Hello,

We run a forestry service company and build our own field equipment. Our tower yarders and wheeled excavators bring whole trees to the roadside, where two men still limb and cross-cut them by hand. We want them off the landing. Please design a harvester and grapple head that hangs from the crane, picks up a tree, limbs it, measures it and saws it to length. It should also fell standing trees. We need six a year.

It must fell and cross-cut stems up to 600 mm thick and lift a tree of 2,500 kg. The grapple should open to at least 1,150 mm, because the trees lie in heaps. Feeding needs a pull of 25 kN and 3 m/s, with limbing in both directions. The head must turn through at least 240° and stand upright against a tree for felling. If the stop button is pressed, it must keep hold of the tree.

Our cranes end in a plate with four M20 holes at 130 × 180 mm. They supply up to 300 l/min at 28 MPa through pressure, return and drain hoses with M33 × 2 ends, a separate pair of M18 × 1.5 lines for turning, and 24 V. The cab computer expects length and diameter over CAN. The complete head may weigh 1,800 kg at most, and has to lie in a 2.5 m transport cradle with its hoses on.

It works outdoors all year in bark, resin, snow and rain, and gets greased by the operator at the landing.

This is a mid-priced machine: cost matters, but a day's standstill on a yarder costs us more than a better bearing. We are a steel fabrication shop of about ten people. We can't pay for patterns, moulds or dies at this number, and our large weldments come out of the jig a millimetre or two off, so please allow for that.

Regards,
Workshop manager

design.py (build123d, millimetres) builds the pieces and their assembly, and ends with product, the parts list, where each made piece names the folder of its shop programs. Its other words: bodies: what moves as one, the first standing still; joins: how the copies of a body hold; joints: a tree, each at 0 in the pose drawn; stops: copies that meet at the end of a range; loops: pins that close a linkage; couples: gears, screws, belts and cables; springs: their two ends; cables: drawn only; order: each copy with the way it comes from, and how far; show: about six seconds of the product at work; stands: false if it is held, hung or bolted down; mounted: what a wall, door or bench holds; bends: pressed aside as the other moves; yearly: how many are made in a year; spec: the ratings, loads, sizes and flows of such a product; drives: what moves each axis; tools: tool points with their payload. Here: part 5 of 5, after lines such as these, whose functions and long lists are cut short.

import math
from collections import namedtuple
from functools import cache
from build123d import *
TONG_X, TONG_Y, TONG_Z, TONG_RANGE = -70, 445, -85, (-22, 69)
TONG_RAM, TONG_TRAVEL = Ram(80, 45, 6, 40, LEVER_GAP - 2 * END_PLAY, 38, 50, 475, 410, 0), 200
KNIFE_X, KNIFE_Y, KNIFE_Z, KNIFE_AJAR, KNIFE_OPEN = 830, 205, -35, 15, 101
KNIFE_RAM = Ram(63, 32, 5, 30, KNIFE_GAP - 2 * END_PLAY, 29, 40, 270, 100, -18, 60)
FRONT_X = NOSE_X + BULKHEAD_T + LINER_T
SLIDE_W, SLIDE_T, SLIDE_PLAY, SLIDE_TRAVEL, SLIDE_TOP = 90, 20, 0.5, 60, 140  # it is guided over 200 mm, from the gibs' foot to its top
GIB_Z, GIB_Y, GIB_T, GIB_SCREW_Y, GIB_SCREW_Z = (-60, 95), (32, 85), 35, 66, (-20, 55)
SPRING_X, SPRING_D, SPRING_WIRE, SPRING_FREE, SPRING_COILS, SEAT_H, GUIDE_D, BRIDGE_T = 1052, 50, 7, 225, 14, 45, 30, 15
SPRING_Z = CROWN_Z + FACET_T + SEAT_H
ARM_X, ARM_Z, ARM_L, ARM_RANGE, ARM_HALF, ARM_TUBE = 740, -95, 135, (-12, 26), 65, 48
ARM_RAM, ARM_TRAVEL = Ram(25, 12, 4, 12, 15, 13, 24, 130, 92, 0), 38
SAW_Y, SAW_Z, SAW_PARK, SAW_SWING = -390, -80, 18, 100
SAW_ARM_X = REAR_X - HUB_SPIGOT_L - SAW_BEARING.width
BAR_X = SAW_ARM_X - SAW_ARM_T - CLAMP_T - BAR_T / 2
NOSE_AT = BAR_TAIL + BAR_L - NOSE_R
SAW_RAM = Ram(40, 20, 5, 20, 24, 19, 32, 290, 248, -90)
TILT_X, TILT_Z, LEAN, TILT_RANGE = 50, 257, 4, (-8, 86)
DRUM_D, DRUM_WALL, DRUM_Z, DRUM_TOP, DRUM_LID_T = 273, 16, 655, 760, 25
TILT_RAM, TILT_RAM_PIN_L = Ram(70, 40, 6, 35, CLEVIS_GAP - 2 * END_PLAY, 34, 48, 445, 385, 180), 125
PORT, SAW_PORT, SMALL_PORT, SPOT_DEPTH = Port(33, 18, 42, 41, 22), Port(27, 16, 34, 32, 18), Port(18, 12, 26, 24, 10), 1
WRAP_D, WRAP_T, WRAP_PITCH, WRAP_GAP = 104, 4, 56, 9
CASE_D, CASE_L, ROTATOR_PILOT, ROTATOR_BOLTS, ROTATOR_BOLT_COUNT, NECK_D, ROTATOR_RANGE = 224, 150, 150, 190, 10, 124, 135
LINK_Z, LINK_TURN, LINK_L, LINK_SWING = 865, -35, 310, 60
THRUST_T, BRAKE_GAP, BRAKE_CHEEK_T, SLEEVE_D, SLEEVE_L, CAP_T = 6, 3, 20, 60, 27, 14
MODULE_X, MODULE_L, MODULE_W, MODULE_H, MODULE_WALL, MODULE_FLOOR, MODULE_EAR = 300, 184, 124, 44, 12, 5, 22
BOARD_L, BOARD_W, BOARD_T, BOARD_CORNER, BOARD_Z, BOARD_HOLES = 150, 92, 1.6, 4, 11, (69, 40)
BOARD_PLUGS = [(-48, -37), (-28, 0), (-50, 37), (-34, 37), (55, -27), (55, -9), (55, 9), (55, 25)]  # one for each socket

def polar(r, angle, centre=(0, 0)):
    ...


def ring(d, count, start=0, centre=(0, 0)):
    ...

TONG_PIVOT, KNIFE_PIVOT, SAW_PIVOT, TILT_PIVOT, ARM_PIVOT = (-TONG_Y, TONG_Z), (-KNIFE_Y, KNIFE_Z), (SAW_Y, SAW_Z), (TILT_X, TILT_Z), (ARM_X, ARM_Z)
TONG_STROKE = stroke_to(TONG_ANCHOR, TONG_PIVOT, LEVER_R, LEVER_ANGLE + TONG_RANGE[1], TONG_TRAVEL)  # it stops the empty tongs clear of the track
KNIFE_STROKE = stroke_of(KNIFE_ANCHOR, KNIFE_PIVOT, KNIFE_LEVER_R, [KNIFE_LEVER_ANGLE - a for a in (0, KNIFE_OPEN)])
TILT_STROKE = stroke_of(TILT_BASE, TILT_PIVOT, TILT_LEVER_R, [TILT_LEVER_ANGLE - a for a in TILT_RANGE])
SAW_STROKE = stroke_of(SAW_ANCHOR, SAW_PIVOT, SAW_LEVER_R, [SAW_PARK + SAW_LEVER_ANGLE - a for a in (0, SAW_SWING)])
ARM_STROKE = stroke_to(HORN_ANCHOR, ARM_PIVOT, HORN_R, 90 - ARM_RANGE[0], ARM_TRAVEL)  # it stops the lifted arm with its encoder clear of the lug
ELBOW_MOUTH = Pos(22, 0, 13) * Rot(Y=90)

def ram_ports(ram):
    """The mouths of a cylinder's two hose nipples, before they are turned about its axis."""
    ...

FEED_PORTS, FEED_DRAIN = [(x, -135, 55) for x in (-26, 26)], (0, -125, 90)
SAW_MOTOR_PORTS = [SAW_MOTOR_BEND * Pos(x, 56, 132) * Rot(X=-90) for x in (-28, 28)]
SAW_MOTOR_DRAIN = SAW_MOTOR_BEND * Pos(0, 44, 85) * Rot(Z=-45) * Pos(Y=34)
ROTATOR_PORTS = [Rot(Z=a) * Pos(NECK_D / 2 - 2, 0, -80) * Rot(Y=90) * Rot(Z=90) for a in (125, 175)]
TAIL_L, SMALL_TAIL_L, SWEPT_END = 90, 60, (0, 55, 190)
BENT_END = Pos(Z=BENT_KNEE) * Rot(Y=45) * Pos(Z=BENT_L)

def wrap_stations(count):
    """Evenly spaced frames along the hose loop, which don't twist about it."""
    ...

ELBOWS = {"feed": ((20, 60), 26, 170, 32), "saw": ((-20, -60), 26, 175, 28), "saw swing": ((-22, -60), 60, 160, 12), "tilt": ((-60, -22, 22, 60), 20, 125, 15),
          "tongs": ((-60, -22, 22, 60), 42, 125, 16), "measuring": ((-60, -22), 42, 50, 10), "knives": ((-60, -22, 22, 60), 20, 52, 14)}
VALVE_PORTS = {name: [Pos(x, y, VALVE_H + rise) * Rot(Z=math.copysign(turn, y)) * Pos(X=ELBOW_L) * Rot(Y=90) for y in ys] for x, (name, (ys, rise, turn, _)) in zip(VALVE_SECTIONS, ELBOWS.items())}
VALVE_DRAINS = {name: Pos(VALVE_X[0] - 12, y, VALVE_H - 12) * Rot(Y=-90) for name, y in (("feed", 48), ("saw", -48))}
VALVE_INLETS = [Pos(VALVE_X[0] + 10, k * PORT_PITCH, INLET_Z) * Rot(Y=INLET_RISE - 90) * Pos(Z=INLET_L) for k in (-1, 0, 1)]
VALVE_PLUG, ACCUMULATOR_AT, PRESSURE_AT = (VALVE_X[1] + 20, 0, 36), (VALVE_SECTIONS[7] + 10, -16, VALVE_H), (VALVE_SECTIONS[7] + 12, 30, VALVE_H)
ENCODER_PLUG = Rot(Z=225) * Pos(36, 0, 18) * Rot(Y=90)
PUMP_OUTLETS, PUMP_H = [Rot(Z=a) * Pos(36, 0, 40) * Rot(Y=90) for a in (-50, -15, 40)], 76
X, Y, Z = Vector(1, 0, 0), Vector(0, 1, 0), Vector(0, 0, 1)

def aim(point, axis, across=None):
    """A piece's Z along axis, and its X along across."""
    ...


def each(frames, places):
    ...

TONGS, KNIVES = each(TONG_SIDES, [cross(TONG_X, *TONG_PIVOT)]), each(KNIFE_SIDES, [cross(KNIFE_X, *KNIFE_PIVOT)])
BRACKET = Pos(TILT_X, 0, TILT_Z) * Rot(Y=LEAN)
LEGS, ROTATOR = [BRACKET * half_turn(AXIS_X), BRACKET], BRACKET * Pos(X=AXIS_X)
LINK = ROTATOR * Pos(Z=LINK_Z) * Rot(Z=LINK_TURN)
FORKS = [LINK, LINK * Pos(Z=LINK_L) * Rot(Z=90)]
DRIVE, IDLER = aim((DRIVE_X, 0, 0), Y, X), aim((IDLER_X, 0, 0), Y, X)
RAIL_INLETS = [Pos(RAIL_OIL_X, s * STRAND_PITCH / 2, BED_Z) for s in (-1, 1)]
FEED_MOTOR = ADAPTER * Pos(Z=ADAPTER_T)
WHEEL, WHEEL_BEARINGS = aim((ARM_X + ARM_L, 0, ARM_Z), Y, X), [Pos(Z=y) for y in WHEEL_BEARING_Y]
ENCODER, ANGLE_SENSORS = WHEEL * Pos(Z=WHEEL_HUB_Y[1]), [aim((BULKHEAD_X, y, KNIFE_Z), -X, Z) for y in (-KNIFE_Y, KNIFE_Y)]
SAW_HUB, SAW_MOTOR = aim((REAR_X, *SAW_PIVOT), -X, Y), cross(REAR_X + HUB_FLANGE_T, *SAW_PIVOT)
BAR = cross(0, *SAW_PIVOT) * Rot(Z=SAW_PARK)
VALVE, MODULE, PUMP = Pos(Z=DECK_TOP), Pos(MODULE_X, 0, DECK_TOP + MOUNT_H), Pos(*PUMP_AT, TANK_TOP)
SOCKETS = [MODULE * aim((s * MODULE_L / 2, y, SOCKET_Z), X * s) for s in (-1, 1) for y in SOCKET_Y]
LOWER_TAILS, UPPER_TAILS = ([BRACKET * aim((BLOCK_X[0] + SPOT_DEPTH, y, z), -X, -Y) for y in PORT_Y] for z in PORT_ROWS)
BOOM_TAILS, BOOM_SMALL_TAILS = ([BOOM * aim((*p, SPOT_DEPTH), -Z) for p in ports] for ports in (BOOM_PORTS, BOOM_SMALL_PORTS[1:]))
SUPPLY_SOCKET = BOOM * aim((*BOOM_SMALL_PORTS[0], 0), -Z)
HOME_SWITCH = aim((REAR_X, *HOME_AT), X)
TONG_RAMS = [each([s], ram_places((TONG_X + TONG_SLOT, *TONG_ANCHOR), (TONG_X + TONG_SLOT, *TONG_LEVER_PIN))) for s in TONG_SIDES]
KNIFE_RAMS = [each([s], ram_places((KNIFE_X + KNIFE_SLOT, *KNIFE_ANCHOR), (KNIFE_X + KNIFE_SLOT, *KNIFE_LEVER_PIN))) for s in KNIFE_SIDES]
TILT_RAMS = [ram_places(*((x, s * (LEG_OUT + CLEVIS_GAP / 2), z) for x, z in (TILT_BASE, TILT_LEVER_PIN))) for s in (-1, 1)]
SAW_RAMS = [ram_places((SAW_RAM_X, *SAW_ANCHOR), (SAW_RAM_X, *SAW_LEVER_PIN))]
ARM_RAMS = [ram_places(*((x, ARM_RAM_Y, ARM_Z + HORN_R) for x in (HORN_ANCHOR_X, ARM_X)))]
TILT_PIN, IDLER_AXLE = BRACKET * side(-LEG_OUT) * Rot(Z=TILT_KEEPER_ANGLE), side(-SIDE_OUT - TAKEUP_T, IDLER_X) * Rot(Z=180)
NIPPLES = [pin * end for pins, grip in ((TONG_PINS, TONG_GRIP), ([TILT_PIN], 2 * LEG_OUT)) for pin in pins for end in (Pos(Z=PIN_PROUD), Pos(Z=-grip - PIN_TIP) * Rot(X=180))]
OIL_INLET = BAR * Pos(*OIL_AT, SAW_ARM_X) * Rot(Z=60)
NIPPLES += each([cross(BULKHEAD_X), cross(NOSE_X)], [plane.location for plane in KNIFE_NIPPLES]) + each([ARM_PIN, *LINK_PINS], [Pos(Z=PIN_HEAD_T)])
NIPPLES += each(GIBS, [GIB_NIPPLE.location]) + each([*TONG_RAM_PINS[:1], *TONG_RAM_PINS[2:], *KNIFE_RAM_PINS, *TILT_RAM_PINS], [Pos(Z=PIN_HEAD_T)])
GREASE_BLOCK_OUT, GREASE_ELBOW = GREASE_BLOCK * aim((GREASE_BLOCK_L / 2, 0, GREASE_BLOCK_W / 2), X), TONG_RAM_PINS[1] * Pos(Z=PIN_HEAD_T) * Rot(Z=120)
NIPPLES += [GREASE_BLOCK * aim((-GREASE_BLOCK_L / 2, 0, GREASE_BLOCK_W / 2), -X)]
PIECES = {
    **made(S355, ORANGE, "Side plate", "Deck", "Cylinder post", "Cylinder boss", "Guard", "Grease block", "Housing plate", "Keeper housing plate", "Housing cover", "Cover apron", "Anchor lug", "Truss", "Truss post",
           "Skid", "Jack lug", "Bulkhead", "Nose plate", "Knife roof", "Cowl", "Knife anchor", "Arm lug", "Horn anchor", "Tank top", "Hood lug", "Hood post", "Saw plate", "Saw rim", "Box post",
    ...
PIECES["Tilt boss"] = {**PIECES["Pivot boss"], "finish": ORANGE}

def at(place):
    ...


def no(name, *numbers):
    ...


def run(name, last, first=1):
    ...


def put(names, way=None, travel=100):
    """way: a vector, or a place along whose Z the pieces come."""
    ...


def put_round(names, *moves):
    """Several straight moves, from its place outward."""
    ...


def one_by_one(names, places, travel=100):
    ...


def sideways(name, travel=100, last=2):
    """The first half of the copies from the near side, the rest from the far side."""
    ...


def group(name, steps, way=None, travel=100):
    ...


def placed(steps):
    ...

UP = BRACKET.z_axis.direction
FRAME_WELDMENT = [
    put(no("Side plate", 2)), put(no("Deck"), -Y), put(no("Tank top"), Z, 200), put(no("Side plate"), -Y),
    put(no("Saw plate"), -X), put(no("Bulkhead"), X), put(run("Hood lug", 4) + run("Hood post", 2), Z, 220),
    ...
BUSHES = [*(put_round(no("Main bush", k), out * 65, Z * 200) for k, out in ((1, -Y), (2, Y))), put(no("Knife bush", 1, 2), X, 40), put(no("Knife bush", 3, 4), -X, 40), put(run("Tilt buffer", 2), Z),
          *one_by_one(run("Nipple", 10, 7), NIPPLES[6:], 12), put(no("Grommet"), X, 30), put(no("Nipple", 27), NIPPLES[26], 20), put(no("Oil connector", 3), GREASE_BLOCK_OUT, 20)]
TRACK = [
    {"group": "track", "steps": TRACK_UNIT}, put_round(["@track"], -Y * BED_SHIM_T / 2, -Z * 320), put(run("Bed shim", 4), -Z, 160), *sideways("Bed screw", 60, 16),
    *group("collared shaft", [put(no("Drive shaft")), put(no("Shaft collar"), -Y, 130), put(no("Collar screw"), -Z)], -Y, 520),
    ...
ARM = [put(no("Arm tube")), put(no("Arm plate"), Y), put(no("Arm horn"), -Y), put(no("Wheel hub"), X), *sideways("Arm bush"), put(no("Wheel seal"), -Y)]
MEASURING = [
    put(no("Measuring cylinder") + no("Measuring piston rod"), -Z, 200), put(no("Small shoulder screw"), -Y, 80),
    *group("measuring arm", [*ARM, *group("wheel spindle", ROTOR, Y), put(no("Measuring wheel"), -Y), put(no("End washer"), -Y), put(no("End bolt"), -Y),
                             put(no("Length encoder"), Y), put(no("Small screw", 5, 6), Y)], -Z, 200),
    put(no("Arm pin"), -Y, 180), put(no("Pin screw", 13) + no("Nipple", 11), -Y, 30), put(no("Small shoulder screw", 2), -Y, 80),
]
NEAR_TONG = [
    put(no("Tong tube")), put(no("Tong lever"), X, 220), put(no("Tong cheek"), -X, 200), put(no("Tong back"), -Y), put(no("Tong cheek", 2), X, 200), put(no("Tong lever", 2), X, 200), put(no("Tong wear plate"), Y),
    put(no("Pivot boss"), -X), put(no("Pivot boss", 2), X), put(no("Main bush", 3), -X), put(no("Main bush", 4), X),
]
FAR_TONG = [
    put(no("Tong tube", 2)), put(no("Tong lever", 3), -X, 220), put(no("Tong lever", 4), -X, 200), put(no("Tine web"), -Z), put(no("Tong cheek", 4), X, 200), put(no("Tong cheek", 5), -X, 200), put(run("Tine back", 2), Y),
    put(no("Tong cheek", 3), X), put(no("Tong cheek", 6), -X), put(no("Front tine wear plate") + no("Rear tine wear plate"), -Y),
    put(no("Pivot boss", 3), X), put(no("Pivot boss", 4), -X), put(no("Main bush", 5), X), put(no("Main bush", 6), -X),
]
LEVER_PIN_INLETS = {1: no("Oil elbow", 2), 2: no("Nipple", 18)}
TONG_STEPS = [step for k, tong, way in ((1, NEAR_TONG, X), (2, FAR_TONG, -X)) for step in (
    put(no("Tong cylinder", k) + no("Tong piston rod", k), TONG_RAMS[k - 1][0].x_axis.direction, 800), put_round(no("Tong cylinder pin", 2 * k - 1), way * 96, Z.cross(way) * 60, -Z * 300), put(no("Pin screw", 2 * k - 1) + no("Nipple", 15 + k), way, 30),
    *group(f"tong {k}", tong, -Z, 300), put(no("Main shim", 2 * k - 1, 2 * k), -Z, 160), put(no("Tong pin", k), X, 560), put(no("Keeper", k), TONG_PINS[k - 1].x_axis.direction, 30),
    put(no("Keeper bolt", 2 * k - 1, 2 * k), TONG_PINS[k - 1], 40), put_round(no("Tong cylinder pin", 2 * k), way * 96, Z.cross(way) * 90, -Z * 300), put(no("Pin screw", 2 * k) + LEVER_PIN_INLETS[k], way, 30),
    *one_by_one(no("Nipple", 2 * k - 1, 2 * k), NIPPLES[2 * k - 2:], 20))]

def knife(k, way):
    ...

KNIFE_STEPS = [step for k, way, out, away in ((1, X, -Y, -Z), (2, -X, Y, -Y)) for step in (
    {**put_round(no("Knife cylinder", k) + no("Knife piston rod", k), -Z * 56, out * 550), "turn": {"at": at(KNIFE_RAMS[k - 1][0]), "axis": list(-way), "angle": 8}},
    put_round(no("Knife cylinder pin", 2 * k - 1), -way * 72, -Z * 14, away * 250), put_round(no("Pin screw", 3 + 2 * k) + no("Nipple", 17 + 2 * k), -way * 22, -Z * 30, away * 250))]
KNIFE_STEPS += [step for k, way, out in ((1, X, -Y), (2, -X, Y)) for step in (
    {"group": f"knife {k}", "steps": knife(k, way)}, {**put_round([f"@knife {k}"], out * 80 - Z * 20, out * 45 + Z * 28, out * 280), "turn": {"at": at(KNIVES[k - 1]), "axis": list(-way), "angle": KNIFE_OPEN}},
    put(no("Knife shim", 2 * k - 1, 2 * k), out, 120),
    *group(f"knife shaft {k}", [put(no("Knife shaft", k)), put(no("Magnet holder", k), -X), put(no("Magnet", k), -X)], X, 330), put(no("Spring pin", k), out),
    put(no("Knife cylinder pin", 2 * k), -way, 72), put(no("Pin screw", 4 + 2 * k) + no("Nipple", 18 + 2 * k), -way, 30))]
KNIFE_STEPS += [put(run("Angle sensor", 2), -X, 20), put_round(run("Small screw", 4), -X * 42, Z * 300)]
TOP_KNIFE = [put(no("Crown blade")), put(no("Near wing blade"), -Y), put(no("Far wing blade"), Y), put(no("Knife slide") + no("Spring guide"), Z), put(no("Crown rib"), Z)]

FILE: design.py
TOP_KNIFE_STEPS = [
    put(no("Slide liner"), X), *group("top knife", TOP_KNIFE, X), *sideways("Gib"), put(run("Gib screw", 4), X), *one_by_one(no("Nipple", 14, 15), NIPPLES[13:], 20), put(no("Knife spring"), Z, 260), put(no("Spring bridge"), Z), put(run("Bridge screw", 2), Z),
    put(no("Stop washer"), Z), put(no("Stop bolt"), Z),
]
SAW_STEPS = [
    put(no("Saw hub"), X), put(run("Saw motor screw", 4), X),
    *group("saw swivel", [put(no("Saw swivel")), put(no("Saw bearing inner") + no("Saw bearing outer"), -X)], -X), put(no("Hub retainer"), -X), put(run("Retainer screw", 4), -X),
    *group("saw arm", [put(no("Saw arm")), put(no("Oil elbow"), X)], -X), put(run("Swivel screw", 6), -X),
    put(no("Saw motor") + no("Saw motor shaft"), X, 120), put_round(no("Saw motor screw", 5, 8), X * 32, Y * 60, -Z * 150), put_round(no("Saw motor screw", 6, 7), X * 32, -Y * 150),
    *one_by_one(no("Bent hose tail", 2, 1), each([SAW_MOTOR], SAW_MOTOR_PORTS[::-1]), 25), put(no("Saw key"), Y, 12), put(no("Saw sprocket"), -X), put(no("End washer", 2), -X), put(no("End bolt", 2), -X),
    put(no("Bar clamp"), -X), put(no("Saw bar") + no("Nose wheel"), -X), {"put": no("Saw chain"), "in_place": "threaded"},
    *group("tensioner", [put(no("Tension clamp")), put(no("Tension peg"), X)], -X), put(run("Bar washer", 2), -X), put(run("Bar bolt", 2), -X), put(no("Tension screw"), BAR.x_axis.direction, 30),
    put(no("Saw cylinder") + no("Saw piston rod"), -X), put(run("Shoulder screw", 2), -X), put(no("Saw home switch"), X, 60), put(no("Saw lid"), -X), put(run("Lid bolt", 4), -X),
    put(no("Chain shot guard"), -Y), put(run("Shot guard bolt", 2), -Y), put(no("Chain oil pump") + no("Filler breather"), Z), put(run("Pump bolt", 2), Z),
]
MODULE_STEPS = [
    put(no("Module box")), put(no("Power socket") + no("Loom socket") + run("Module socket", 2), -X), put(run("Module socket", 6, 3), X), put(no("Module board"), Z), put(run("Board screw", 4), Z),
    put(no("Module gasket"), Z), put(no("Module lid"), Z), put(run("Small screw", 12, 7), Z),
]
DECK_STEPS = [
    put(no("Valve block") + run("Module mount", 4), Z, 250), put(run("Valve screw", 4), Z, 200), put(no("Pressure sensor"), Z), put(no("Accumulator"), Z), put(run("Grip accumulator", 2), X, 30),
    *group("head module", MODULE_STEPS, Z), put(run("Mount nut", 4), Z),
    *(step for half in ("Front", "Rear") for step in group(f"{half.lower()} hood", [put(no(f"{half} hood top")), *sideways(f"{half} hood side")], Z, 420)),
    put(no("Hood bolt", *range(1, 13, 2)), -Y, 25), put(no("Hood bolt", *range(2, 13, 2)), Y, 25),
]
BRACKET_WELDMENT = [
    put(no("Drum")), put(no("Drum lid"), UP), *sideways("Leg web", 200, 4), put(run("Leg liner", 2), -UP, 400), *sideways("Leg skin"), put(run("Bracket foot", 2), -UP),
    *sideways("Clevis block"), *sideways("Clevis plate"), put(no("Hose arm"), -X),
]
BRACKET_STEPS = [
    *BRACKET_WELDMENT, put(no("Hose block"), Y), put(run("Block bolt", 2), -Y), put(run("Screw plug", 3), UP),
    put(run("Hose tail", 3) + run("Swept hose tail", 3), LOWER_TAILS[0]),
]
ROTATOR_STEPS = [put(no("Rotator case") + no("Rotator shaft"), -UP, 380), put(run("Rotator bolt", ROTATOR_BOLT_COUNT), UP, 60), *one_by_one(no("Rotator hose tail", 3, 4), each([LINK], ROTATOR_PORTS))]
TILT_STEPS = [
    put(no("Main shim", 5, 6), X, 160), put(no("Tilt pin"), -Y, 500), put(no("Keeper", 3), TILT_PIN.x_axis.direction, 30), put(no("Keeper bolt", 5, 6), -Y, 40), put(no("Nipple", 5), -Y, 20), put(no("Nipple", 6), Y, 20),
    *(put(no("Tilt cylinder", k) + no("Tilt piston rod", k), Z - X / 4, 400) for k in (1, 2)),
    put(no("Tilt cylinder pin", 1, 3), -Y, 140), put(no("Tilt cylinder pin", 2, 4), Y, 140),
    put(no("Pin screw", 9, 11) + no("Nipple", 23, 25), -Y, 30), put(no("Pin screw", 10, 12) + no("Nipple", 24, 26), Y, 30),
]


def fork_pin(k):
    """The copies that a fork carries, pin and brake."""
    way = FORKS[k - 1].x_axis.direction
    return [put(no("Link pin", k), way, 140), put(run("Link pin screw", 6 * k, 6 * k - 5) + no("Nipple", 11 + k), way, 30),
            *(put(no(name, k), -way) for name in ("Brake sleeve", "Disc spring", "Brake cap", "Brake bolt"))]


def fork_eye(k):
    way = FORKS[k - 1].x_axis.direction
    return [put(no("Link bush", k), way), put(no("Friction disc", 2 * k - 1), way), put(no("Friction disc", 2 * k), -way), put(no("Thrust plate", k), -way)]


LINK_CHEEKS, BOOM_CHEEKS = (no(f"{fork} cheek") + no(f"{fork} brake cheek") for fork in ("Link", "Boom"))
LINK_WELDMENT = [put(no("Link tongue")), put(no("Link block"), -UP), *one_by_one(LINK_CHEEKS, (LINK.x_axis.direction, -LINK.x_axis.direction))]
BOOM_ADAPTER = [put(no("Boom plate")), put(no("Link block", 2), -UP), put(BOOM_CHEEKS, -UP)]
BOOM_FITTINGS = [put_round(run("Hose tail", 6, 4) + run("Rotator hose tail", 2) + no("Supply socket"), -UP * 40, LINK.y_axis.direction * 300)]
ORDER = [
    *FRAME_WELDMENT, *BUSHES, *TRACK, *MEASURING, *TONG_STEPS, *KNIFE_STEPS, *TOP_KNIFE_STEPS, *SAW_STEPS, *DECK_STEPS,
    *group("bracket", BRACKET_STEPS + ROTATOR_STEPS, UP, 450), *TILT_STEPS,
    *(step for k, name, steps in ((1, "link", LINK_WELDMENT), (2, "boom adapter", BOOM_ADAPTER)) for step in (
        *fork_eye(k), {"group": name, "steps": steps}, put_round([f"@{name}"], FORKS[k - 1].x_axis.direction * BRAKE_GAP / 2, UP * 130), *fork_pin(k))),
    *BOOM_FITTINGS, {"put": no("Hose guard"), "in_place": "wound"},
]


# Bodies and joins

RAMS = {"near tong": ("Tong", 1), "far tong": ("Tong", 2), "near knife": ("Knife", 1), "far knife": ("Knife", 2), "near tilt": ("Tilt", 1), "far tilt": ("Tilt", 2),
        "saw": ("Saw", 1), "measuring": ("Measuring", 1)}
BODIES = {
    "boom": placed(BOOM_ADAPTER + BOOM_FITTINGS + fork_pin(2)) + no("Friction disc", 3, 4) + no("Thrust plate", 2),
    "link": placed(LINK_WELDMENT + fork_pin(1)) + no("Friction disc", 1, 2) + no("Thrust plate") + no("Link bush", 2),
    "rotator shaft": no("Rotator shaft") + no("Link bush") + no("Rotator hose tail", 3, 4),
    "bracket": placed(BRACKET_STEPS) + no("Rotator case") + run("Rotator bolt", ROTATOR_BOLT_COUNT) + no("Tilt pin") + no("Main shim", 5, 6) + no("Keeper", 3) + no("Keeper bolt", 5, 6) + no("Nipple", 5, 6, 25, 26)
    + no("Tilt cylinder pin", 3, 4) + no("Pin screw", 11, 12) + no("Hose guard"),
    "near tong": placed(NEAR_TONG) + no("Tong cylinder pin", 2) + no("Pin screw", 2) + LEVER_PIN_INLETS[1],
    "far tong": placed(FAR_TONG) + no("Tong cylinder pin", 4) + no("Pin screw", 4) + LEVER_PIN_INLETS[2],
    **{name: placed(knife(k, X)) + no("Knife shaft", k) + no("Magnet holder", k) + no("Magnet", k) + no("Spring pin", k) + no("Knife cylinder pin", 2 * k) + no("Pin screw", 4 + 2 * k) + no("Nipple", 18 + 2 * k)
       for k, name in ((1, "near knife"), (2, "far knife"))},
    "top knife": placed(TOP_KNIFE) + no("Stop washer") + no("Stop bolt"),
    "drive shaft": no("Drive shaft") + no("Drive sprocket") + no("Feed motor rotor") + run("Shaft collar", 2) + run("Collar screw", 2) + no("Track bearing inner", 1, 2),
    "idler": no("Idler sprocket") + no("Track bearing outer", 3, 4) + no("Shaft seal", 3, 4),
    "measuring arm": placed(ARM) + run("Wheel bearing outer", 2) + no("Length encoder") + no("Small screw", 5, 6) + no("Small shoulder screw", 2),
    "measuring wheel": [f"{name}-1" for name in ("Wheel shaft", "Wheel key", "Measuring wheel", "End washer", "End bolt")] + run("Wheel bearing inner", 2) + no("Magnet holder", 3) + no("Magnet", 3),
    "saw arm": [f"{name}-1" for name in ("Saw swivel", "Saw arm", "Saw bar", "Saw chain", "Bar clamp", "Tension clamp", "Tension peg", "Tension screw", "Oil elbow")]
    + no("Saw bearing outer") + run("Swivel screw", 6) + run("Bar washer", 2) + run("Bar bolt", 2) + no("Shoulder screw", 2),
    "saw rotor": no("Saw motor shaft") + no("Saw key") + no("Saw sprocket") + no("End washer", 2) + no("End bolt", 2),
    "nose wheel": no("Nose wheel"),
    **{f"{name} {part}": no(f"{kind} {piece}", k) for name, (kind, k) in RAMS.items() for part, piece in (("barrel", "cylinder"), ("rod", "piston rod"))},
}
BODIES["frame"] = [name for name in placed(ORDER) if not any(name in body for body in BODIES.values())]


def joined(how, first, *others):
    return [[first, other, how] for names in others for other in names]


# MAG fillet welds
WELDS = [
    *(join for k, front, rear in ((1, "Housing plate", "Keeper housing plate"), (2, "Keeper housing plate", "Housing plate")) for join in (
        *joined("weld", f"Side plate-{k}", no("Deck"), no("Tank top"), no("Saw plate"), no("Bulkhead"), no("Anchor lug", 5 - 2 * k, 6 - 2 * k),
                *(no(name, k) for name in ("Tilt boss", "Cylinder post", "Jack lug", front, rear, "Skid", "Truss post"))),
        *joined("weld", f"Housing cover-{k}", no(front, k), no(rear, k), no("Cover apron", k)),
        *joined("weld", f"Cover apron-{k}", no("Keeper housing plate", k)),
        *joined("weld", f"Truss-{k}", no(front, k), no("Truss post", k)),
        *joined("weld", f"Skid-{k}", no(front, k), no("Truss post", k)),
        *joined("weld", f"Guard-{k}", no(rear, k), no("Saw plate"), no("Cylinder boss", k)),
        *joined("weld", f"Cowl-{k}", no("Truss post", k), no("Bulkhead"), no("Nose plate"), no("Knife roof")),
        *joined("weld", f"Tong tube-{k}", no("Pivot boss", 2 * k - 1, 2 * k), no("Tong lever", 2 * k - 1, 2 * k)),
        *joined("weld", f"Knife tube-{k}", no("Knife boss", 2 * k - 1, 2 * k), no("Knife lever", 2 * k - 1, 2 * k), no("Knife rib", k)),
        *joined("weld", f"Knife rib-{k}", no("Knife blade", k)),
        *joined("weld", f"Leg skin-{k}", no("Drum lid"), no("Leg web", 2 * k - 1, 2 * k), no("Bracket foot", k)),
        *joined("weld", f"Leg liner-{k}", no("Leg web", 2 * k - 1, 2 * k)),
        *joined("weld", f"Bracket foot-{k}", no("Leg web", 2 * k - 1, 2 * k), no("Leg liner", k), no("Clevis block", k)),
        *joined("weld", f"Clevis block-{k}", no("Clevis plate", k)),
        *joined("weld", f"Tine back-{k}", no("Tong cheek", 2 * k + 1, 2 * k + 2)))),
    *joined("weld", "Guard-1", no("Grease block")),
    *joined("weld", "Deck-1", run("Hood lug", 4), run("Hood post", 2), no("Tank top"), no("Saw plate")),
    *joined("weld", "Saw plate-1", no("Tank top"), no("Saw rim"), run("Box post", 4), no("Saw anchor")),
    *joined("weld", "Bulkhead-1", no("Knife roof"), run("Arm lug", 2)),
    *joined("weld", "Knife roof-1", no("Nose plate"), run("Knife anchor", 4)),
    *joined("weld", "Nose plate-1", no("Horn anchor"), run("Arm lug", 2)),
    *joined("weld", "Bed bar-1", run("Return skid", 2)), *joined("weld", "Bed bar-4", run("Return skid", 2)),
    *(join for name in ("Tong tube-1", "Tong back-1", "Tong wear plate-1") for join in joined("weld", name, run("Tong cheek", 2))),
    *joined("weld", "Tong tube-2", run("Tong cheek", 6, 3)),
    *joined("weld", "Tine web-1", no("Tong tube", 2), no("Tong cheek", 4, 5)),
    *joined("weld", "Tong lever-2", no("Tong cheek", 2)), *joined("weld", "Tong lever-4", no("Tong cheek", 5)),
    *joined("weld", "Front tine wear plate-1", no("Tong cheek", 3, 4)),
    *joined("weld", "Rear tine wear plate-1", no("Tong cheek", 5, 6)),
    *joined("weld", "Crown blade-1", no("Near wing blade"), no("Far wing blade"), no("Knife slide"), no("Spring guide"), no("Crown rib")),
    *joined("weld", "Knife slide-1", no("Near wing blade"), no("Far wing blade")),
    *joined("weld", "Arm tube-1", no("Arm plate"), no("Arm horn")),
    *joined("weld", "Arm plate-1", no("Wheel hub")),
    *(join for half in ("Front", "Rear") for join in joined("weld", f"{half} hood top-1", run(f"{half} hood side", 2))),
    *joined("weld", "Drum-1", no("Drum lid"), run("Leg web", 4)),
    *joined("weld", "Hose arm-1", no("Leg web", 2)),
    *joined("weld", "Link block-1", LINK_CHEEKS, no("Link tongue")),
    *joined("weld", "Link tongue-1", LINK_CHEEKS),
    *(join for name in ("Boom plate-1", "Link block-2") for join in joined("weld", name, BOOM_CHEEKS)),
]
PRESSES = [
    *([bush_name, seat, "press"] for bush_name, seat in zip(run("Main bush", 6), run("Tilt boss", 2) + run("Pivot boss", 4))),
    *joined("press", "Bulkhead-1", no("Knife bush", 1, 2)), *joined("press", "Nose plate-1", no("Knife bush", 3, 4)), *joined("press", "Arm tube-1", run("Arm bush", 2)),
    *joined("press", "Rotator shaft-1", no("Link bush")), *joined("press", "Link tongue-1", no("Link bush", 2)),
    *joined("press", "Drive shaft-1", no("Track bearing inner", 1, 2)), *joined("press", "Idler sprocket-1", no("Track bearing outer", 3, 4), no("Shaft seal", 3, 4)),
    *joined("press", "Bearing cup-1", no("Shaft seal")), *joined("press", "Motor adapter-1", no("Shaft seal", 2)),
    *joined("press", "Saw swivel-1", no("Saw bearing outer")), *joined("press", "Tension clamp-1", no("Tension peg")), *joined("press", "Saw plate-1", no("Grommet")),
    *joined("press", "Wheel shaft-1", run("Wheel bearing inner", 2)), *joined("press", "Wheel hub-1", no("Wheel seal")),
    *([f"Knife shaft-{k}", f"Spring pin-{k}", "press"] for k in (1, 2)),
]
GLUE = [join for seat, holder, magnet in zip(run("Knife shaft", 2) + no("Wheel shaft"), run("Magnet holder", 3), run("Magnet", 3)) for join in joined("glue", holder, [seat, magnet])]


# Joints

def hinge(name, on, moves, place, axis, travel=None, **more):
    return {"name": name, "type": "hinge", "on": on, "moves": moves, "at": at(place), "axis": list(axis), **({"range": list(travel)} if travel else {}), **more}


# each cylinder: its places, its stroke, and the body whose lever it moves
LEVERS = {"near tong": (TONG_RAMS[0], TONG_STROKE, "near tong"), "far tong": (TONG_RAMS[1], TONG_STROKE, "far tong"),
          "near knife": (KNIFE_RAMS[0], KNIFE_STROKE, "near knife"), "far knife": (KNIFE_RAMS[1], KNIFE_STROKE, "far knife"),
          "near tilt": (TILT_RAMS[0], TILT_STROKE, "bracket"), "far tilt": (TILT_RAMS[1], TILT_STROKE, "bracket"),
          "saw": (SAW_RAMS[0], SAW_STROKE, "saw arm"), "measuring": (ARM_RAMS[0], ARM_STROKE, "measuring arm")}
JOINTS = [
    # each brake gives 700 N m and only damps the swing; left alone, the head settles 4 degrees nose-up
    hinge("crane pin", "boom", "link", FORKS[1], FORKS[1].x_axis.direction, (-LINK_SWING, LINK_SWING), holds_by=["Friction disc-3", "Link tongue-1"]),
    hinge("link pin", "link", "rotator shaft", LINK, LINK.x_axis.direction, (-LINK_SWING, LINK_SWING), holds_by=["Friction disc-1", "Rotator shaft-1"]),
    hinge("rotator", "rotator shaft", "bracket", ROTATOR * Pos(Z=DRUM_Z), UP, (-ROTATOR_RANGE, ROTATOR_RANGE)),
    hinge("tilt", "bracket", "frame", BRACKET, -Y, TILT_RANGE),
    hinge("near tong", "frame", "near tong", TONGS[0], X, TONG_RANGE),
    hinge("far tong", "frame", "far tong", TONGS[1], -X, TONG_RANGE),
    hinge("near knife", "frame", "near knife", KNIVES[0], -X, (0, KNIFE_OPEN)),
    hinge("far knife", "frame", "far knife", KNIVES[1], X, (0, KNIFE_OPEN)),
    {"name": "top knife", "type": "slide", "on": "frame", "moves": "top knife", "at": at((FRONT_X + SLIDE_T / 2, 0, 0)), "axis": list(Z), "range": [0, SLIDE_TRAVEL], "holds_by": "load"},
    hinge("feed", "frame", "drive shaft", DRIVE, Y),
    hinge("idler", "frame", "idler", IDLER, Y),
    # the wheel reaches down into the stem's way, which the empty knives cross when they shut; the module lifts it before they do
    hinge("measuring arm", "frame", "measuring arm", (ARM_X, 0, ARM_Z), Y, ARM_RANGE, after={"near knife": KNIFE_AJAR, "far knife": KNIFE_AJAR}),
    hinge("measuring wheel", "measuring arm", "measuring wheel", WHEEL, Y),
    hinge("saw swing", "frame", "saw arm", (SAW_ARM_X, *SAW_PIVOT), -X, (0, SAW_SWING)),
    hinge("saw chain", "frame", "saw rotor", SAW_MOTOR, -X),
    hinge("nose wheel", "saw arm", "nose wheel", BAR * Pos(NOSE_AT, 0, BAR_X), -X),
    *(joint for name, ((base, tip), stroke, _) in LEVERS.items() for joint in (
        hinge(f"{name} barrel", "frame", f"{name} barrel", base, base.z_axis.direction),
        {"name": f"{name} stroke", "type": "slide", "on": f"{name} barrel", "moves": f"{name} rod", "at": at(tip), "axis": list(base.x_axis.direction),
         "range": [end - (tip.position - base.position).length for end in stroke]})),
]


def drive(joint, by, rated, peak, speed, **more):
    pair = [f"{name} {piece}-{k}" for name, k in [RAMS[by]] for piece in ("cylinder", "piston rod")] if isinstance(by, str) else by
    return {"joint": joint, "by": pair, "rated": rated, "peak": peak, "speed": speed, **more}



def port(place, axis=Z):
    return place * aim((0, 0, 0), axis)


def ram_mouths(places, ram):
    return [places[0] * Rot(X=ram.port_turn) * aim(p, Y) for p in ram_ports(ram)]


def leaving(body, place, sense=1):
    return [body, at(place), list(place.z_axis.direction * sense)]


def cable(d, start, path, end, ends_on=("frame", "frame"), finish="black rubber"):
    """A point of the path lies on the frame, unless it names its body first."""
    stops = [[p[0], at(p[1])] if isinstance(p[0], str) else ["frame", at(p)] for p in path]
    return {"d": d, "finish": finish, "through": [leaving(ends_on[0], start), *stops, leaving(ends_on[1], end, -1)]}


def side_by_side(starts, path, ends_, offsets):
    """The paths of several hoses round one middle line."""
    line = [starts[0].position, *map(Vector, path), ends_[0].position]
    across, frames = starts[-1].position - starts[0].position, []
    for before, here, after in zip(line, line[1:], line[2:]):
        way = ((after - here).normalized() + (here - before).normalized()).normalized()
        across = (across - way * across.dot(way)).normalized()
        frames.append(Plane(origin=here, x_dir=across, z_dir=way))
    return [[tuple(frame.from_local_coords((*p, 0))) for frame in frames] for p in offsets]


def hose_pair(name, path, ends_, body="frame", drain=None, first=0):
    """From a section of the valve; a motor's drain hose runs along with its pair, from the motor's port in drain."""
    d, starts = ELBOWS[name][-1], each([VALVE], VALVE_PORTS[name][first:first + 2])
    *paths, drain_path = side_by_side(starts, path, ends_, ring(d + 1, 2, 180) + [(0, 0.6 * d)])
    if (Vector(paths[1][-1]) - Vector(paths[0][-1])).dot(ends_[1].position - ends_[0].position) < 0:
        ends_ = ends_[::-1]
    return [cable(d, start, points, end, ("frame", body)) for start, points, end in zip(starts, paths, ends_)] + ([cable(12, VALVE * VALVE_DRAINS[name], drain_path, drain)] if drain else [])


def mirrored(path, s):
    return [(x, s * y, z) for x, y, z in path]


FEED_ROUTE = [(-466, 70, 376), (-532, 130, 354), (-556, 236, 242)]
SAW_ROUTE = [(-446, -58, 382), (-518, -126, 348), (-550, -198, 240), (-604, -268, 160)]
SWING_ROUTE = [(-348, -108, 434), (-430, -130, 422), (-494, -160, 338), (-518, -190, 216), (-600, -206, 128), (-716, -260, 94)]
TILT_ROUTE = [(-276, 110, 392), (-362, 126, 388), (-442, 132, 362), (-470, 202, 296), (-440, 250, 220), (-332, 262, 226)]
TONG_ROUTE = [(-256, 112, 414), (-344, 122, 408), (-446, 120, 386), (-486, 154, 308), (-420, 196, 254), (-314, 208, 244)]
TONG_ENDS = {-1: [(-172, -220, 228), (-52, -214, 202)], 1: [(-208, 214, 224)]}
KNIFE_ROUTE = [(-60, 104, 394), (26, 112, 384), (150, 116, 278), (270, 102, 228), (422, 98, 220), (546, 78, 220), (676, 84, 222)]
KNIFE_ENDS = {-1: [], 1: [(780, 134, 236), (880, 90, 250)]}  # when the head stands upright, the near pair lies under the drum and the far pair beside it
MEASURING_ROUTE = [(-90, -118, 416), (26, -114, 408), (160, -110, 312), (280, -110, 252), (420, -112, 242), (530, -114, 222), (660, -110, 220), (780, -102, 218), (830, -84, 166), (832, -54, 70)]
SENSOR_ROUTE = [(622, 202, -5), (628, 198, 100), (636, 196, 205), (622, 165, 232), (580, 122, 222), (520, 96, 240)]
ENCODER_ROUTE = [(824, 104, -24), (832, 108, 110), (816, 102, 196), (760, 102, 206), (660, 98, 212), (540, 54, 216), (470, 20, 238)]
HOME_ROUTE = [(-700, -234, 34), (-670, -184, 110), (-590, -178, 190), (-530, -168, 232), (-470, -130, 234), (-400, -112, 230), (-100, -112, 228), (-10, -104, 220), (48, -44, 218), (118, 6, 238)]
PUMP_ROUTE = [(-684, -50, 412), (-634, 54, 344), (-560, 110, 292), (-450, 116, 244), (-100, 114, 240), (-10, 106, 228), (50, 90, 216), (180, 90, 250), (400, 112, 264), (454, 78, 256)]
OIL_ROUTE = [(-616, -128, 338), (-570, -172, 270), (-614, -224, 194), (-722, -258, 112), (-790, -256, 108), (-810, -200, 154), (-804, -106, 142), (-804, -88, 50), (-804, -160, 12)]
RAIL_OIL_ROUTES = ([(-578, -96, 320), (-520, -128, 246), (-482, -182, 212), (-430, -186, 120), (-396, -150, 50), (-390, -70, 20)], [(-600, 20, 330), (-530, 120, 256), (-480, 180, 218), (-434, 184, 120), (-396, 150, 50), (-390, 70, 20)])
GREASE_ROUTE = [(-140, -372, 200), (-52, -402, 132), (20, -382, 130), (62, -306, 106), (68, -312, 60)]
LOOP_ROUTE = [(-585, 0, 845), (-780, 110, 870), (-990, 150, 805), (-1050, 155, 650), (-940, 150, 495), (-715, 85, 425)]
PRESSURE_ROUTE = [(-34, 44, 456), (60, 46, 422), (118, 40, 310)]
SUPPLY_START = (144, 10, 1332)
SUPPLY_TURN = [(-512, -104, 1002), (-470, 30, 910), (-612, 48, 900)]
SUPPLY_ROUTE = [(-558, 12, 330), (-488, -76, 266), (-400, -112, 264), (-100, -108, 266), (-18, -104, 258), (44, -84, 218), (120, -46, 236)]
ROTATOR_ROUTES = ([(-130, 195, 230), (-320, 280, 140), (-285, 275, -45)], [(-190, 170, 240), (-370, 175, 130), (-305, 120, -55)])  # from the link's lower pin, with slack for the swing of both pins
HOSE_D = 36  # DN25 compact spiral hose, for pressure, return and drain
BUNDLE, BUNDLE_TWIST, LOOP_BUNDLE = (350, 230, 110), 115, (180, 60, 300)  # their angles in the guard, what these gain along it, and their angles in the tilt's loop

WRAP = wrap_stations(24)
LOOP_PATHS = side_by_side(LOWER_TAILS, LOOP_ROUTE, [VALVE * VALVE_INLETS[0]], [polar(22, a) for a in LOOP_BUNDLE] + [polar(28, LOOP_BUNDLE[1] + 180)])
SOCKET_MOUTHS = [socket * Pos(Z=22) for socket in SOCKETS]


def on_loop(path):
    return [("bracket", p) for p in path[:2]] + path[2:]


def in_wrap(r, angle):
    return [("bracket", tuple(frame.from_local_coords((*polar(r, angle + BUNDLE_TWIST * k / (len(WRAP) - 1)), 0)))) for k, frame in enumerate(WRAP)]


# Supply: the carrier gives 300 l/min at 28 MPa, and two 24 V rails through the boom socket: logic, fused at 2 A, and coils, fused at 7.5 A.
# Feed and saw never run together. The saw's swing and the measuring arm work at 10 MPa, and the arm rides on the small accumulator.
# Tongs and knives each ride on a grip accumulator, behind a reducing and relieving valve that the module sets from the stem's diameter:
#   to feed, the tongs work at 7 MPa on thin stems and at 20 on the thickest, the knives at 4 to 8; on a 400 mm stem, 10 and 6 MPa drag with 15 kN of the feed's 30 kN;
#   to lift and fell, the tongs get 28 MPa, and the knives never more than 16. A tree of over 1,200 kg is fed with its far end on the ground.
# The float valve frees the tilt from the felling cut on, so that the head goes over with the tree and follows the stem.
# The stop button in the cab opens the coil rail and the carrier's pilot supply: all spools centre, the rotator's too, which is the carrier's;
# the float valve shuts, and the load-holding valves of tongs and tilt keep the tree.
# Every coil is fed from the high side and returns to ground, so that a chafed lead can't work a valve; its driver bears 3.6 A, and shuts off
# and reports on a short or when hot. The module's sockets, rear then front:
#   1 supply and CAN; 2 valve loom, 17 outputs of 0.8 A: two each for feed, saw, saw swing, tilt, tongs, measuring arm and knives, one each for tong pressure,
#   knife pressure and float; 3 saw home switch; 4 pressure sensor, on the tongs; 5 near knife angle; 6 length encoder; 7 far knife angle;
#   8 oil pump for saw chain and track, one output of 0.9 A.
CABLES = [
    *(cable(HOSE_D, tail * Pos(Z=TAIL_L), in_wrap((WRAP_D - HOSE_D) / 2 - WRAP_T, a), swept * Pos(SWEPT_END), ("boom", "bracket")) for a, tail, swept in zip(BUNDLE, BOOM_TAILS, UPPER_TAILS[::-1])),
    # the tilt's loop is 1.7 m long, and needs 1.45 m when the head stands upright
    *(cable(HOSE_D, tail * Pos(Z=TAIL_L), on_loop(path), VALVE * inlet, ("bracket", "frame"), "#4c4c50 rubber") for tail, path, inlet in zip(LOWER_TAILS, LOOP_PATHS, VALVE_INLETS)),
    *(cable(18, tail * Pos(Z=SMALL_TAIL_L), [("link", tuple((LINK * Pos(stop)).position)) for stop in path], LINK * p * Pos(Z=SMALL_TAIL_L), ("boom", "rotator shaft"))
      for tail, path, p in zip(BOOM_SMALL_TAILS, ROTATOR_ROUTES, ROTATOR_PORTS)),
    *hose_pair("feed", FEED_ROUTE, [FEED_MOTOR * aim(p, -Y) for p in FEED_PORTS], drain=FEED_MOTOR * aim(FEED_DRAIN, -Y)),
    *hose_pair("saw", SAW_ROUTE, [SAW_MOTOR * p * BENT_END for p in SAW_MOTOR_PORTS], drain=SAW_MOTOR * port(SAW_MOTOR_DRAIN, Y)),
    *hose_pair("saw swing", SWING_ROUTE, ram_mouths(SAW_RAMS[0], SAW_RAM), "saw barrel"),
    *hose_pair("measuring", MEASURING_ROUTE, ram_mouths(ARM_RAMS[0], ARM_RAM), "measuring barrel"),
    *(hose for k, s, near, far in ((0, -1, "near", "far"), (1, 1, "far", "near")) for hose in (
        *hose_pair("tilt", mirrored(TILT_ROUTE, s), ram_mouths(TILT_RAMS[k], TILT_RAM), f"{near} tilt barrel", first=2 * k),
        *hose_pair("tongs", mirrored(TONG_ROUTE, s) + TONG_ENDS[s], ram_mouths(TONG_RAMS[k], TONG_RAM), f"{near} tong barrel", first=2 * k),
        *hose_pair("knives", mirrored(KNIFE_ROUTE, s) + KNIFE_ENDS[s], ram_mouths(KNIFE_RAMS[1 - k], KNIFE_RAM), f"{far} knife barrel", first=2 * k))),
    # the saw's oil hose lies in a slack loop behind the arm
    cable(7, PUMP * PUMP_OUTLETS[0], OIL_ROUTE, OIL_INLET * ELBOW_MOUTH, ("frame", "saw arm")),
    *(cable(7, PUMP * outlet, path, inlet * Pos(Z=14)) for outlet, path, inlet in zip(PUMP_OUTLETS[1:], RAIL_OIL_ROUTES, RAIL_INLETS)),
    cable(10, GREASE_BLOCK_OUT * Pos(Z=14), GREASE_ROUTE, GREASE_ELBOW * ELBOW_MOUTH, ("frame", "near tong")),
    cable(12, SUPPLY_SOCKET * Pos(Z=45), [("boom", SUPPLY_START)] + in_wrap(36, BUNDLE[1] + 180) + [("bracket", p) for p in SUPPLY_TURN] + on_loop(LOOP_PATHS[3])[1:] + SUPPLY_ROUTE, SOCKET_MOUTHS[0], ("boom", "frame")),
    cable(11, VALVE * aim(VALVE_PLUG, X), [(50, -4, 216)], SOCKET_MOUTHS[1]),
    cable(5, HOME_SWITCH * Pos(Z=25), HOME_ROUTE, SOCKET_MOUTHS[2]),
    cable(5, VALVE * Pos(PRESSURE_AT) * Pos(Z=50), PRESSURE_ROUTE, SOCKET_MOUTHS[3]),
    cable(5, ANGLE_SENSORS[0] * Pos(Z=28), mirrored(SENSOR_ROUTE, -1), SOCKET_MOUTHS[4]),
    cable(5, ENCODER * ENCODER_PLUG, ENCODER_ROUTE, SOCKET_MOUTHS[5], ("measuring arm", "frame")),
    cable(5, ANGLE_SENSORS[1] * Pos(Z=28), SENSOR_ROUTE + [(470, 35, 250)], SOCKET_MOUTHS[6]),
    cable(5, PUMP * Pos(Z=PUMP_H), PUMP_ROUTE, SOCKET_MOUTHS[7]),
    *(cable(4, socket * Pos(Z=-MODULE_WALL) * Rot(X=180), [], MODULE * Pos(*plug, BOARD_Z + BOARD_T)) for socket, plug in zip(SOCKETS, BOARD_PLUGS)),
]

product = {
    "name": "Track-fed grapple processor head",
    "yearly": 6,
    "pieces": PIECES,
    "bodies": BODIES,
    "joins": WELDS + PRESSES + GLUE,
    "joints": JOINTS,
    "loops": [{"between": [f"{name} rod", body], "at": at(tip), "axis": list(tip.z_axis.direction)} for name, ((_, tip), _, body) in LEVERS.items()],
    "couples": [{"follows": "idler", "drive": "feed", "between": ["Idler sprocket-1", "Drive sprocket-1"], "belt": "Track chain-1"},
                {"follows": "nose wheel", "drive": "saw chain", "between": ["Nose wheel-1", "Saw sprocket-1"], "belt": "Saw chain-1"}],
    "stops": [*({"joint": joint, "at": s * LINK_SWING, "between": [eye, block]} for joint, eye, block in (("crane pin", "Link tongue-1", "Link block-2"), ("link pin", "Rotator shaft-1", "Link block-1")) for s in (-1, 1)),
              *({"joint": "rotator", "at": s * ROTATOR_RANGE, "between": ["Rotator shaft-1", "Rotator case-1"]} for s in (-1, 1)),
              {"joint": "top knife", "at": 0, "between": ["Stop washer-1", "Spring bridge-1"]},
              {"joint": "top knife", "at": SLIDE_TRAVEL, "between": ["Knife slide-1", "Gib-1"]}],
    "springs": [{"copy": "Knife spring-1", "from": ["top knife", at((SPRING_X, 0, SPRING_Z))], "to": ["frame", at((SPRING_X, 0, GIB_Z[1]))]}],
    "bends": [["Hose guard-1", f"{other}-1"] for other in ("Guard", "Cowl", "Knife roof", "Nose plate", "Bulkhead")],

    "drives": [
        drive("rotator", ["Rotator case-1", "Rotator shaft-1"], 2500, 2900, 120),
        drive("tilt", "near tilt", 29000, 30000, 35, brake=True),
        *(drive(name, name, 14000, 19000, 60, brake=True) for name in ("near tong", "far tong")),
        *(drive(name, name, 4000, 5000, 100) for name in ("near knife", "far knife")),
        drive("feed", ["Feed motor-1", "Feed motor rotor-1"], 3400, 3900, 1750),
        drive("measuring arm", "measuring", 200, 260, 60),
        drive("saw swing", "saw", 500, 1000, 40),
        drive("saw chain", ["Saw motor-1", "Saw motor shaft-1"], 120, 130, 42000),
    ],
    "tools": [{"on": "Rail-1", "at": at((TONG_X, 0, -520)), "payload_kg": 2500}],
    "cables": CABLES,
    "order": ORDER,
    "show": [
        {"move": {"rotator": 35, "near tong": TONG_RANGE[0], "far tong": TONG_RANGE[0], "near knife": KNIFE_OPEN, "far knife": KNIFE_OPEN}, "seconds": 1},
        {"move": {"near tong": 48, "far tong": 48, "near knife": 45, "far knife": 45, "top knife": 10, "measuring arm": 6}, "seconds": 1},
        {"move": {"feed": 1440, "measuring wheel": 2400, "rotator": 0}, "seconds": 1.2, "steady": True},
        {"move": {"tilt": 70}, "seconds": 1.2},
        {"move": {"saw swing": SAW_SWING, "saw chain": 3600}, "seconds": 1, "steady": True},
        {"move": {"saw swing": 0}, "seconds": 0.6},
        {"move": {"tilt": 0}, "seconds": 1},
    ],
    "stands": False,
    "mounted": ["Boom plate-1"],
    "spec": {
        "grams": 1550000,
        "volts": 24,
        "flows": [{"of": "oil", "bar": 280, "in": at(upper * Pos(SWEPT_END) * Pos(Z=-5)), "out": at(lower * Pos(Z=TAIL_L - 5)), "bore": PORT.bore - 1} for upper, lower in zip(UPPER_TAILS, LOWER_TAILS)],
        "loads": [{"joint": "near tong", "newton_metres": 14000}, {"joint": "far tong", "newton_metres": 14000}, {"joint": "feed", "newton_metres": 3400}],
    },
}
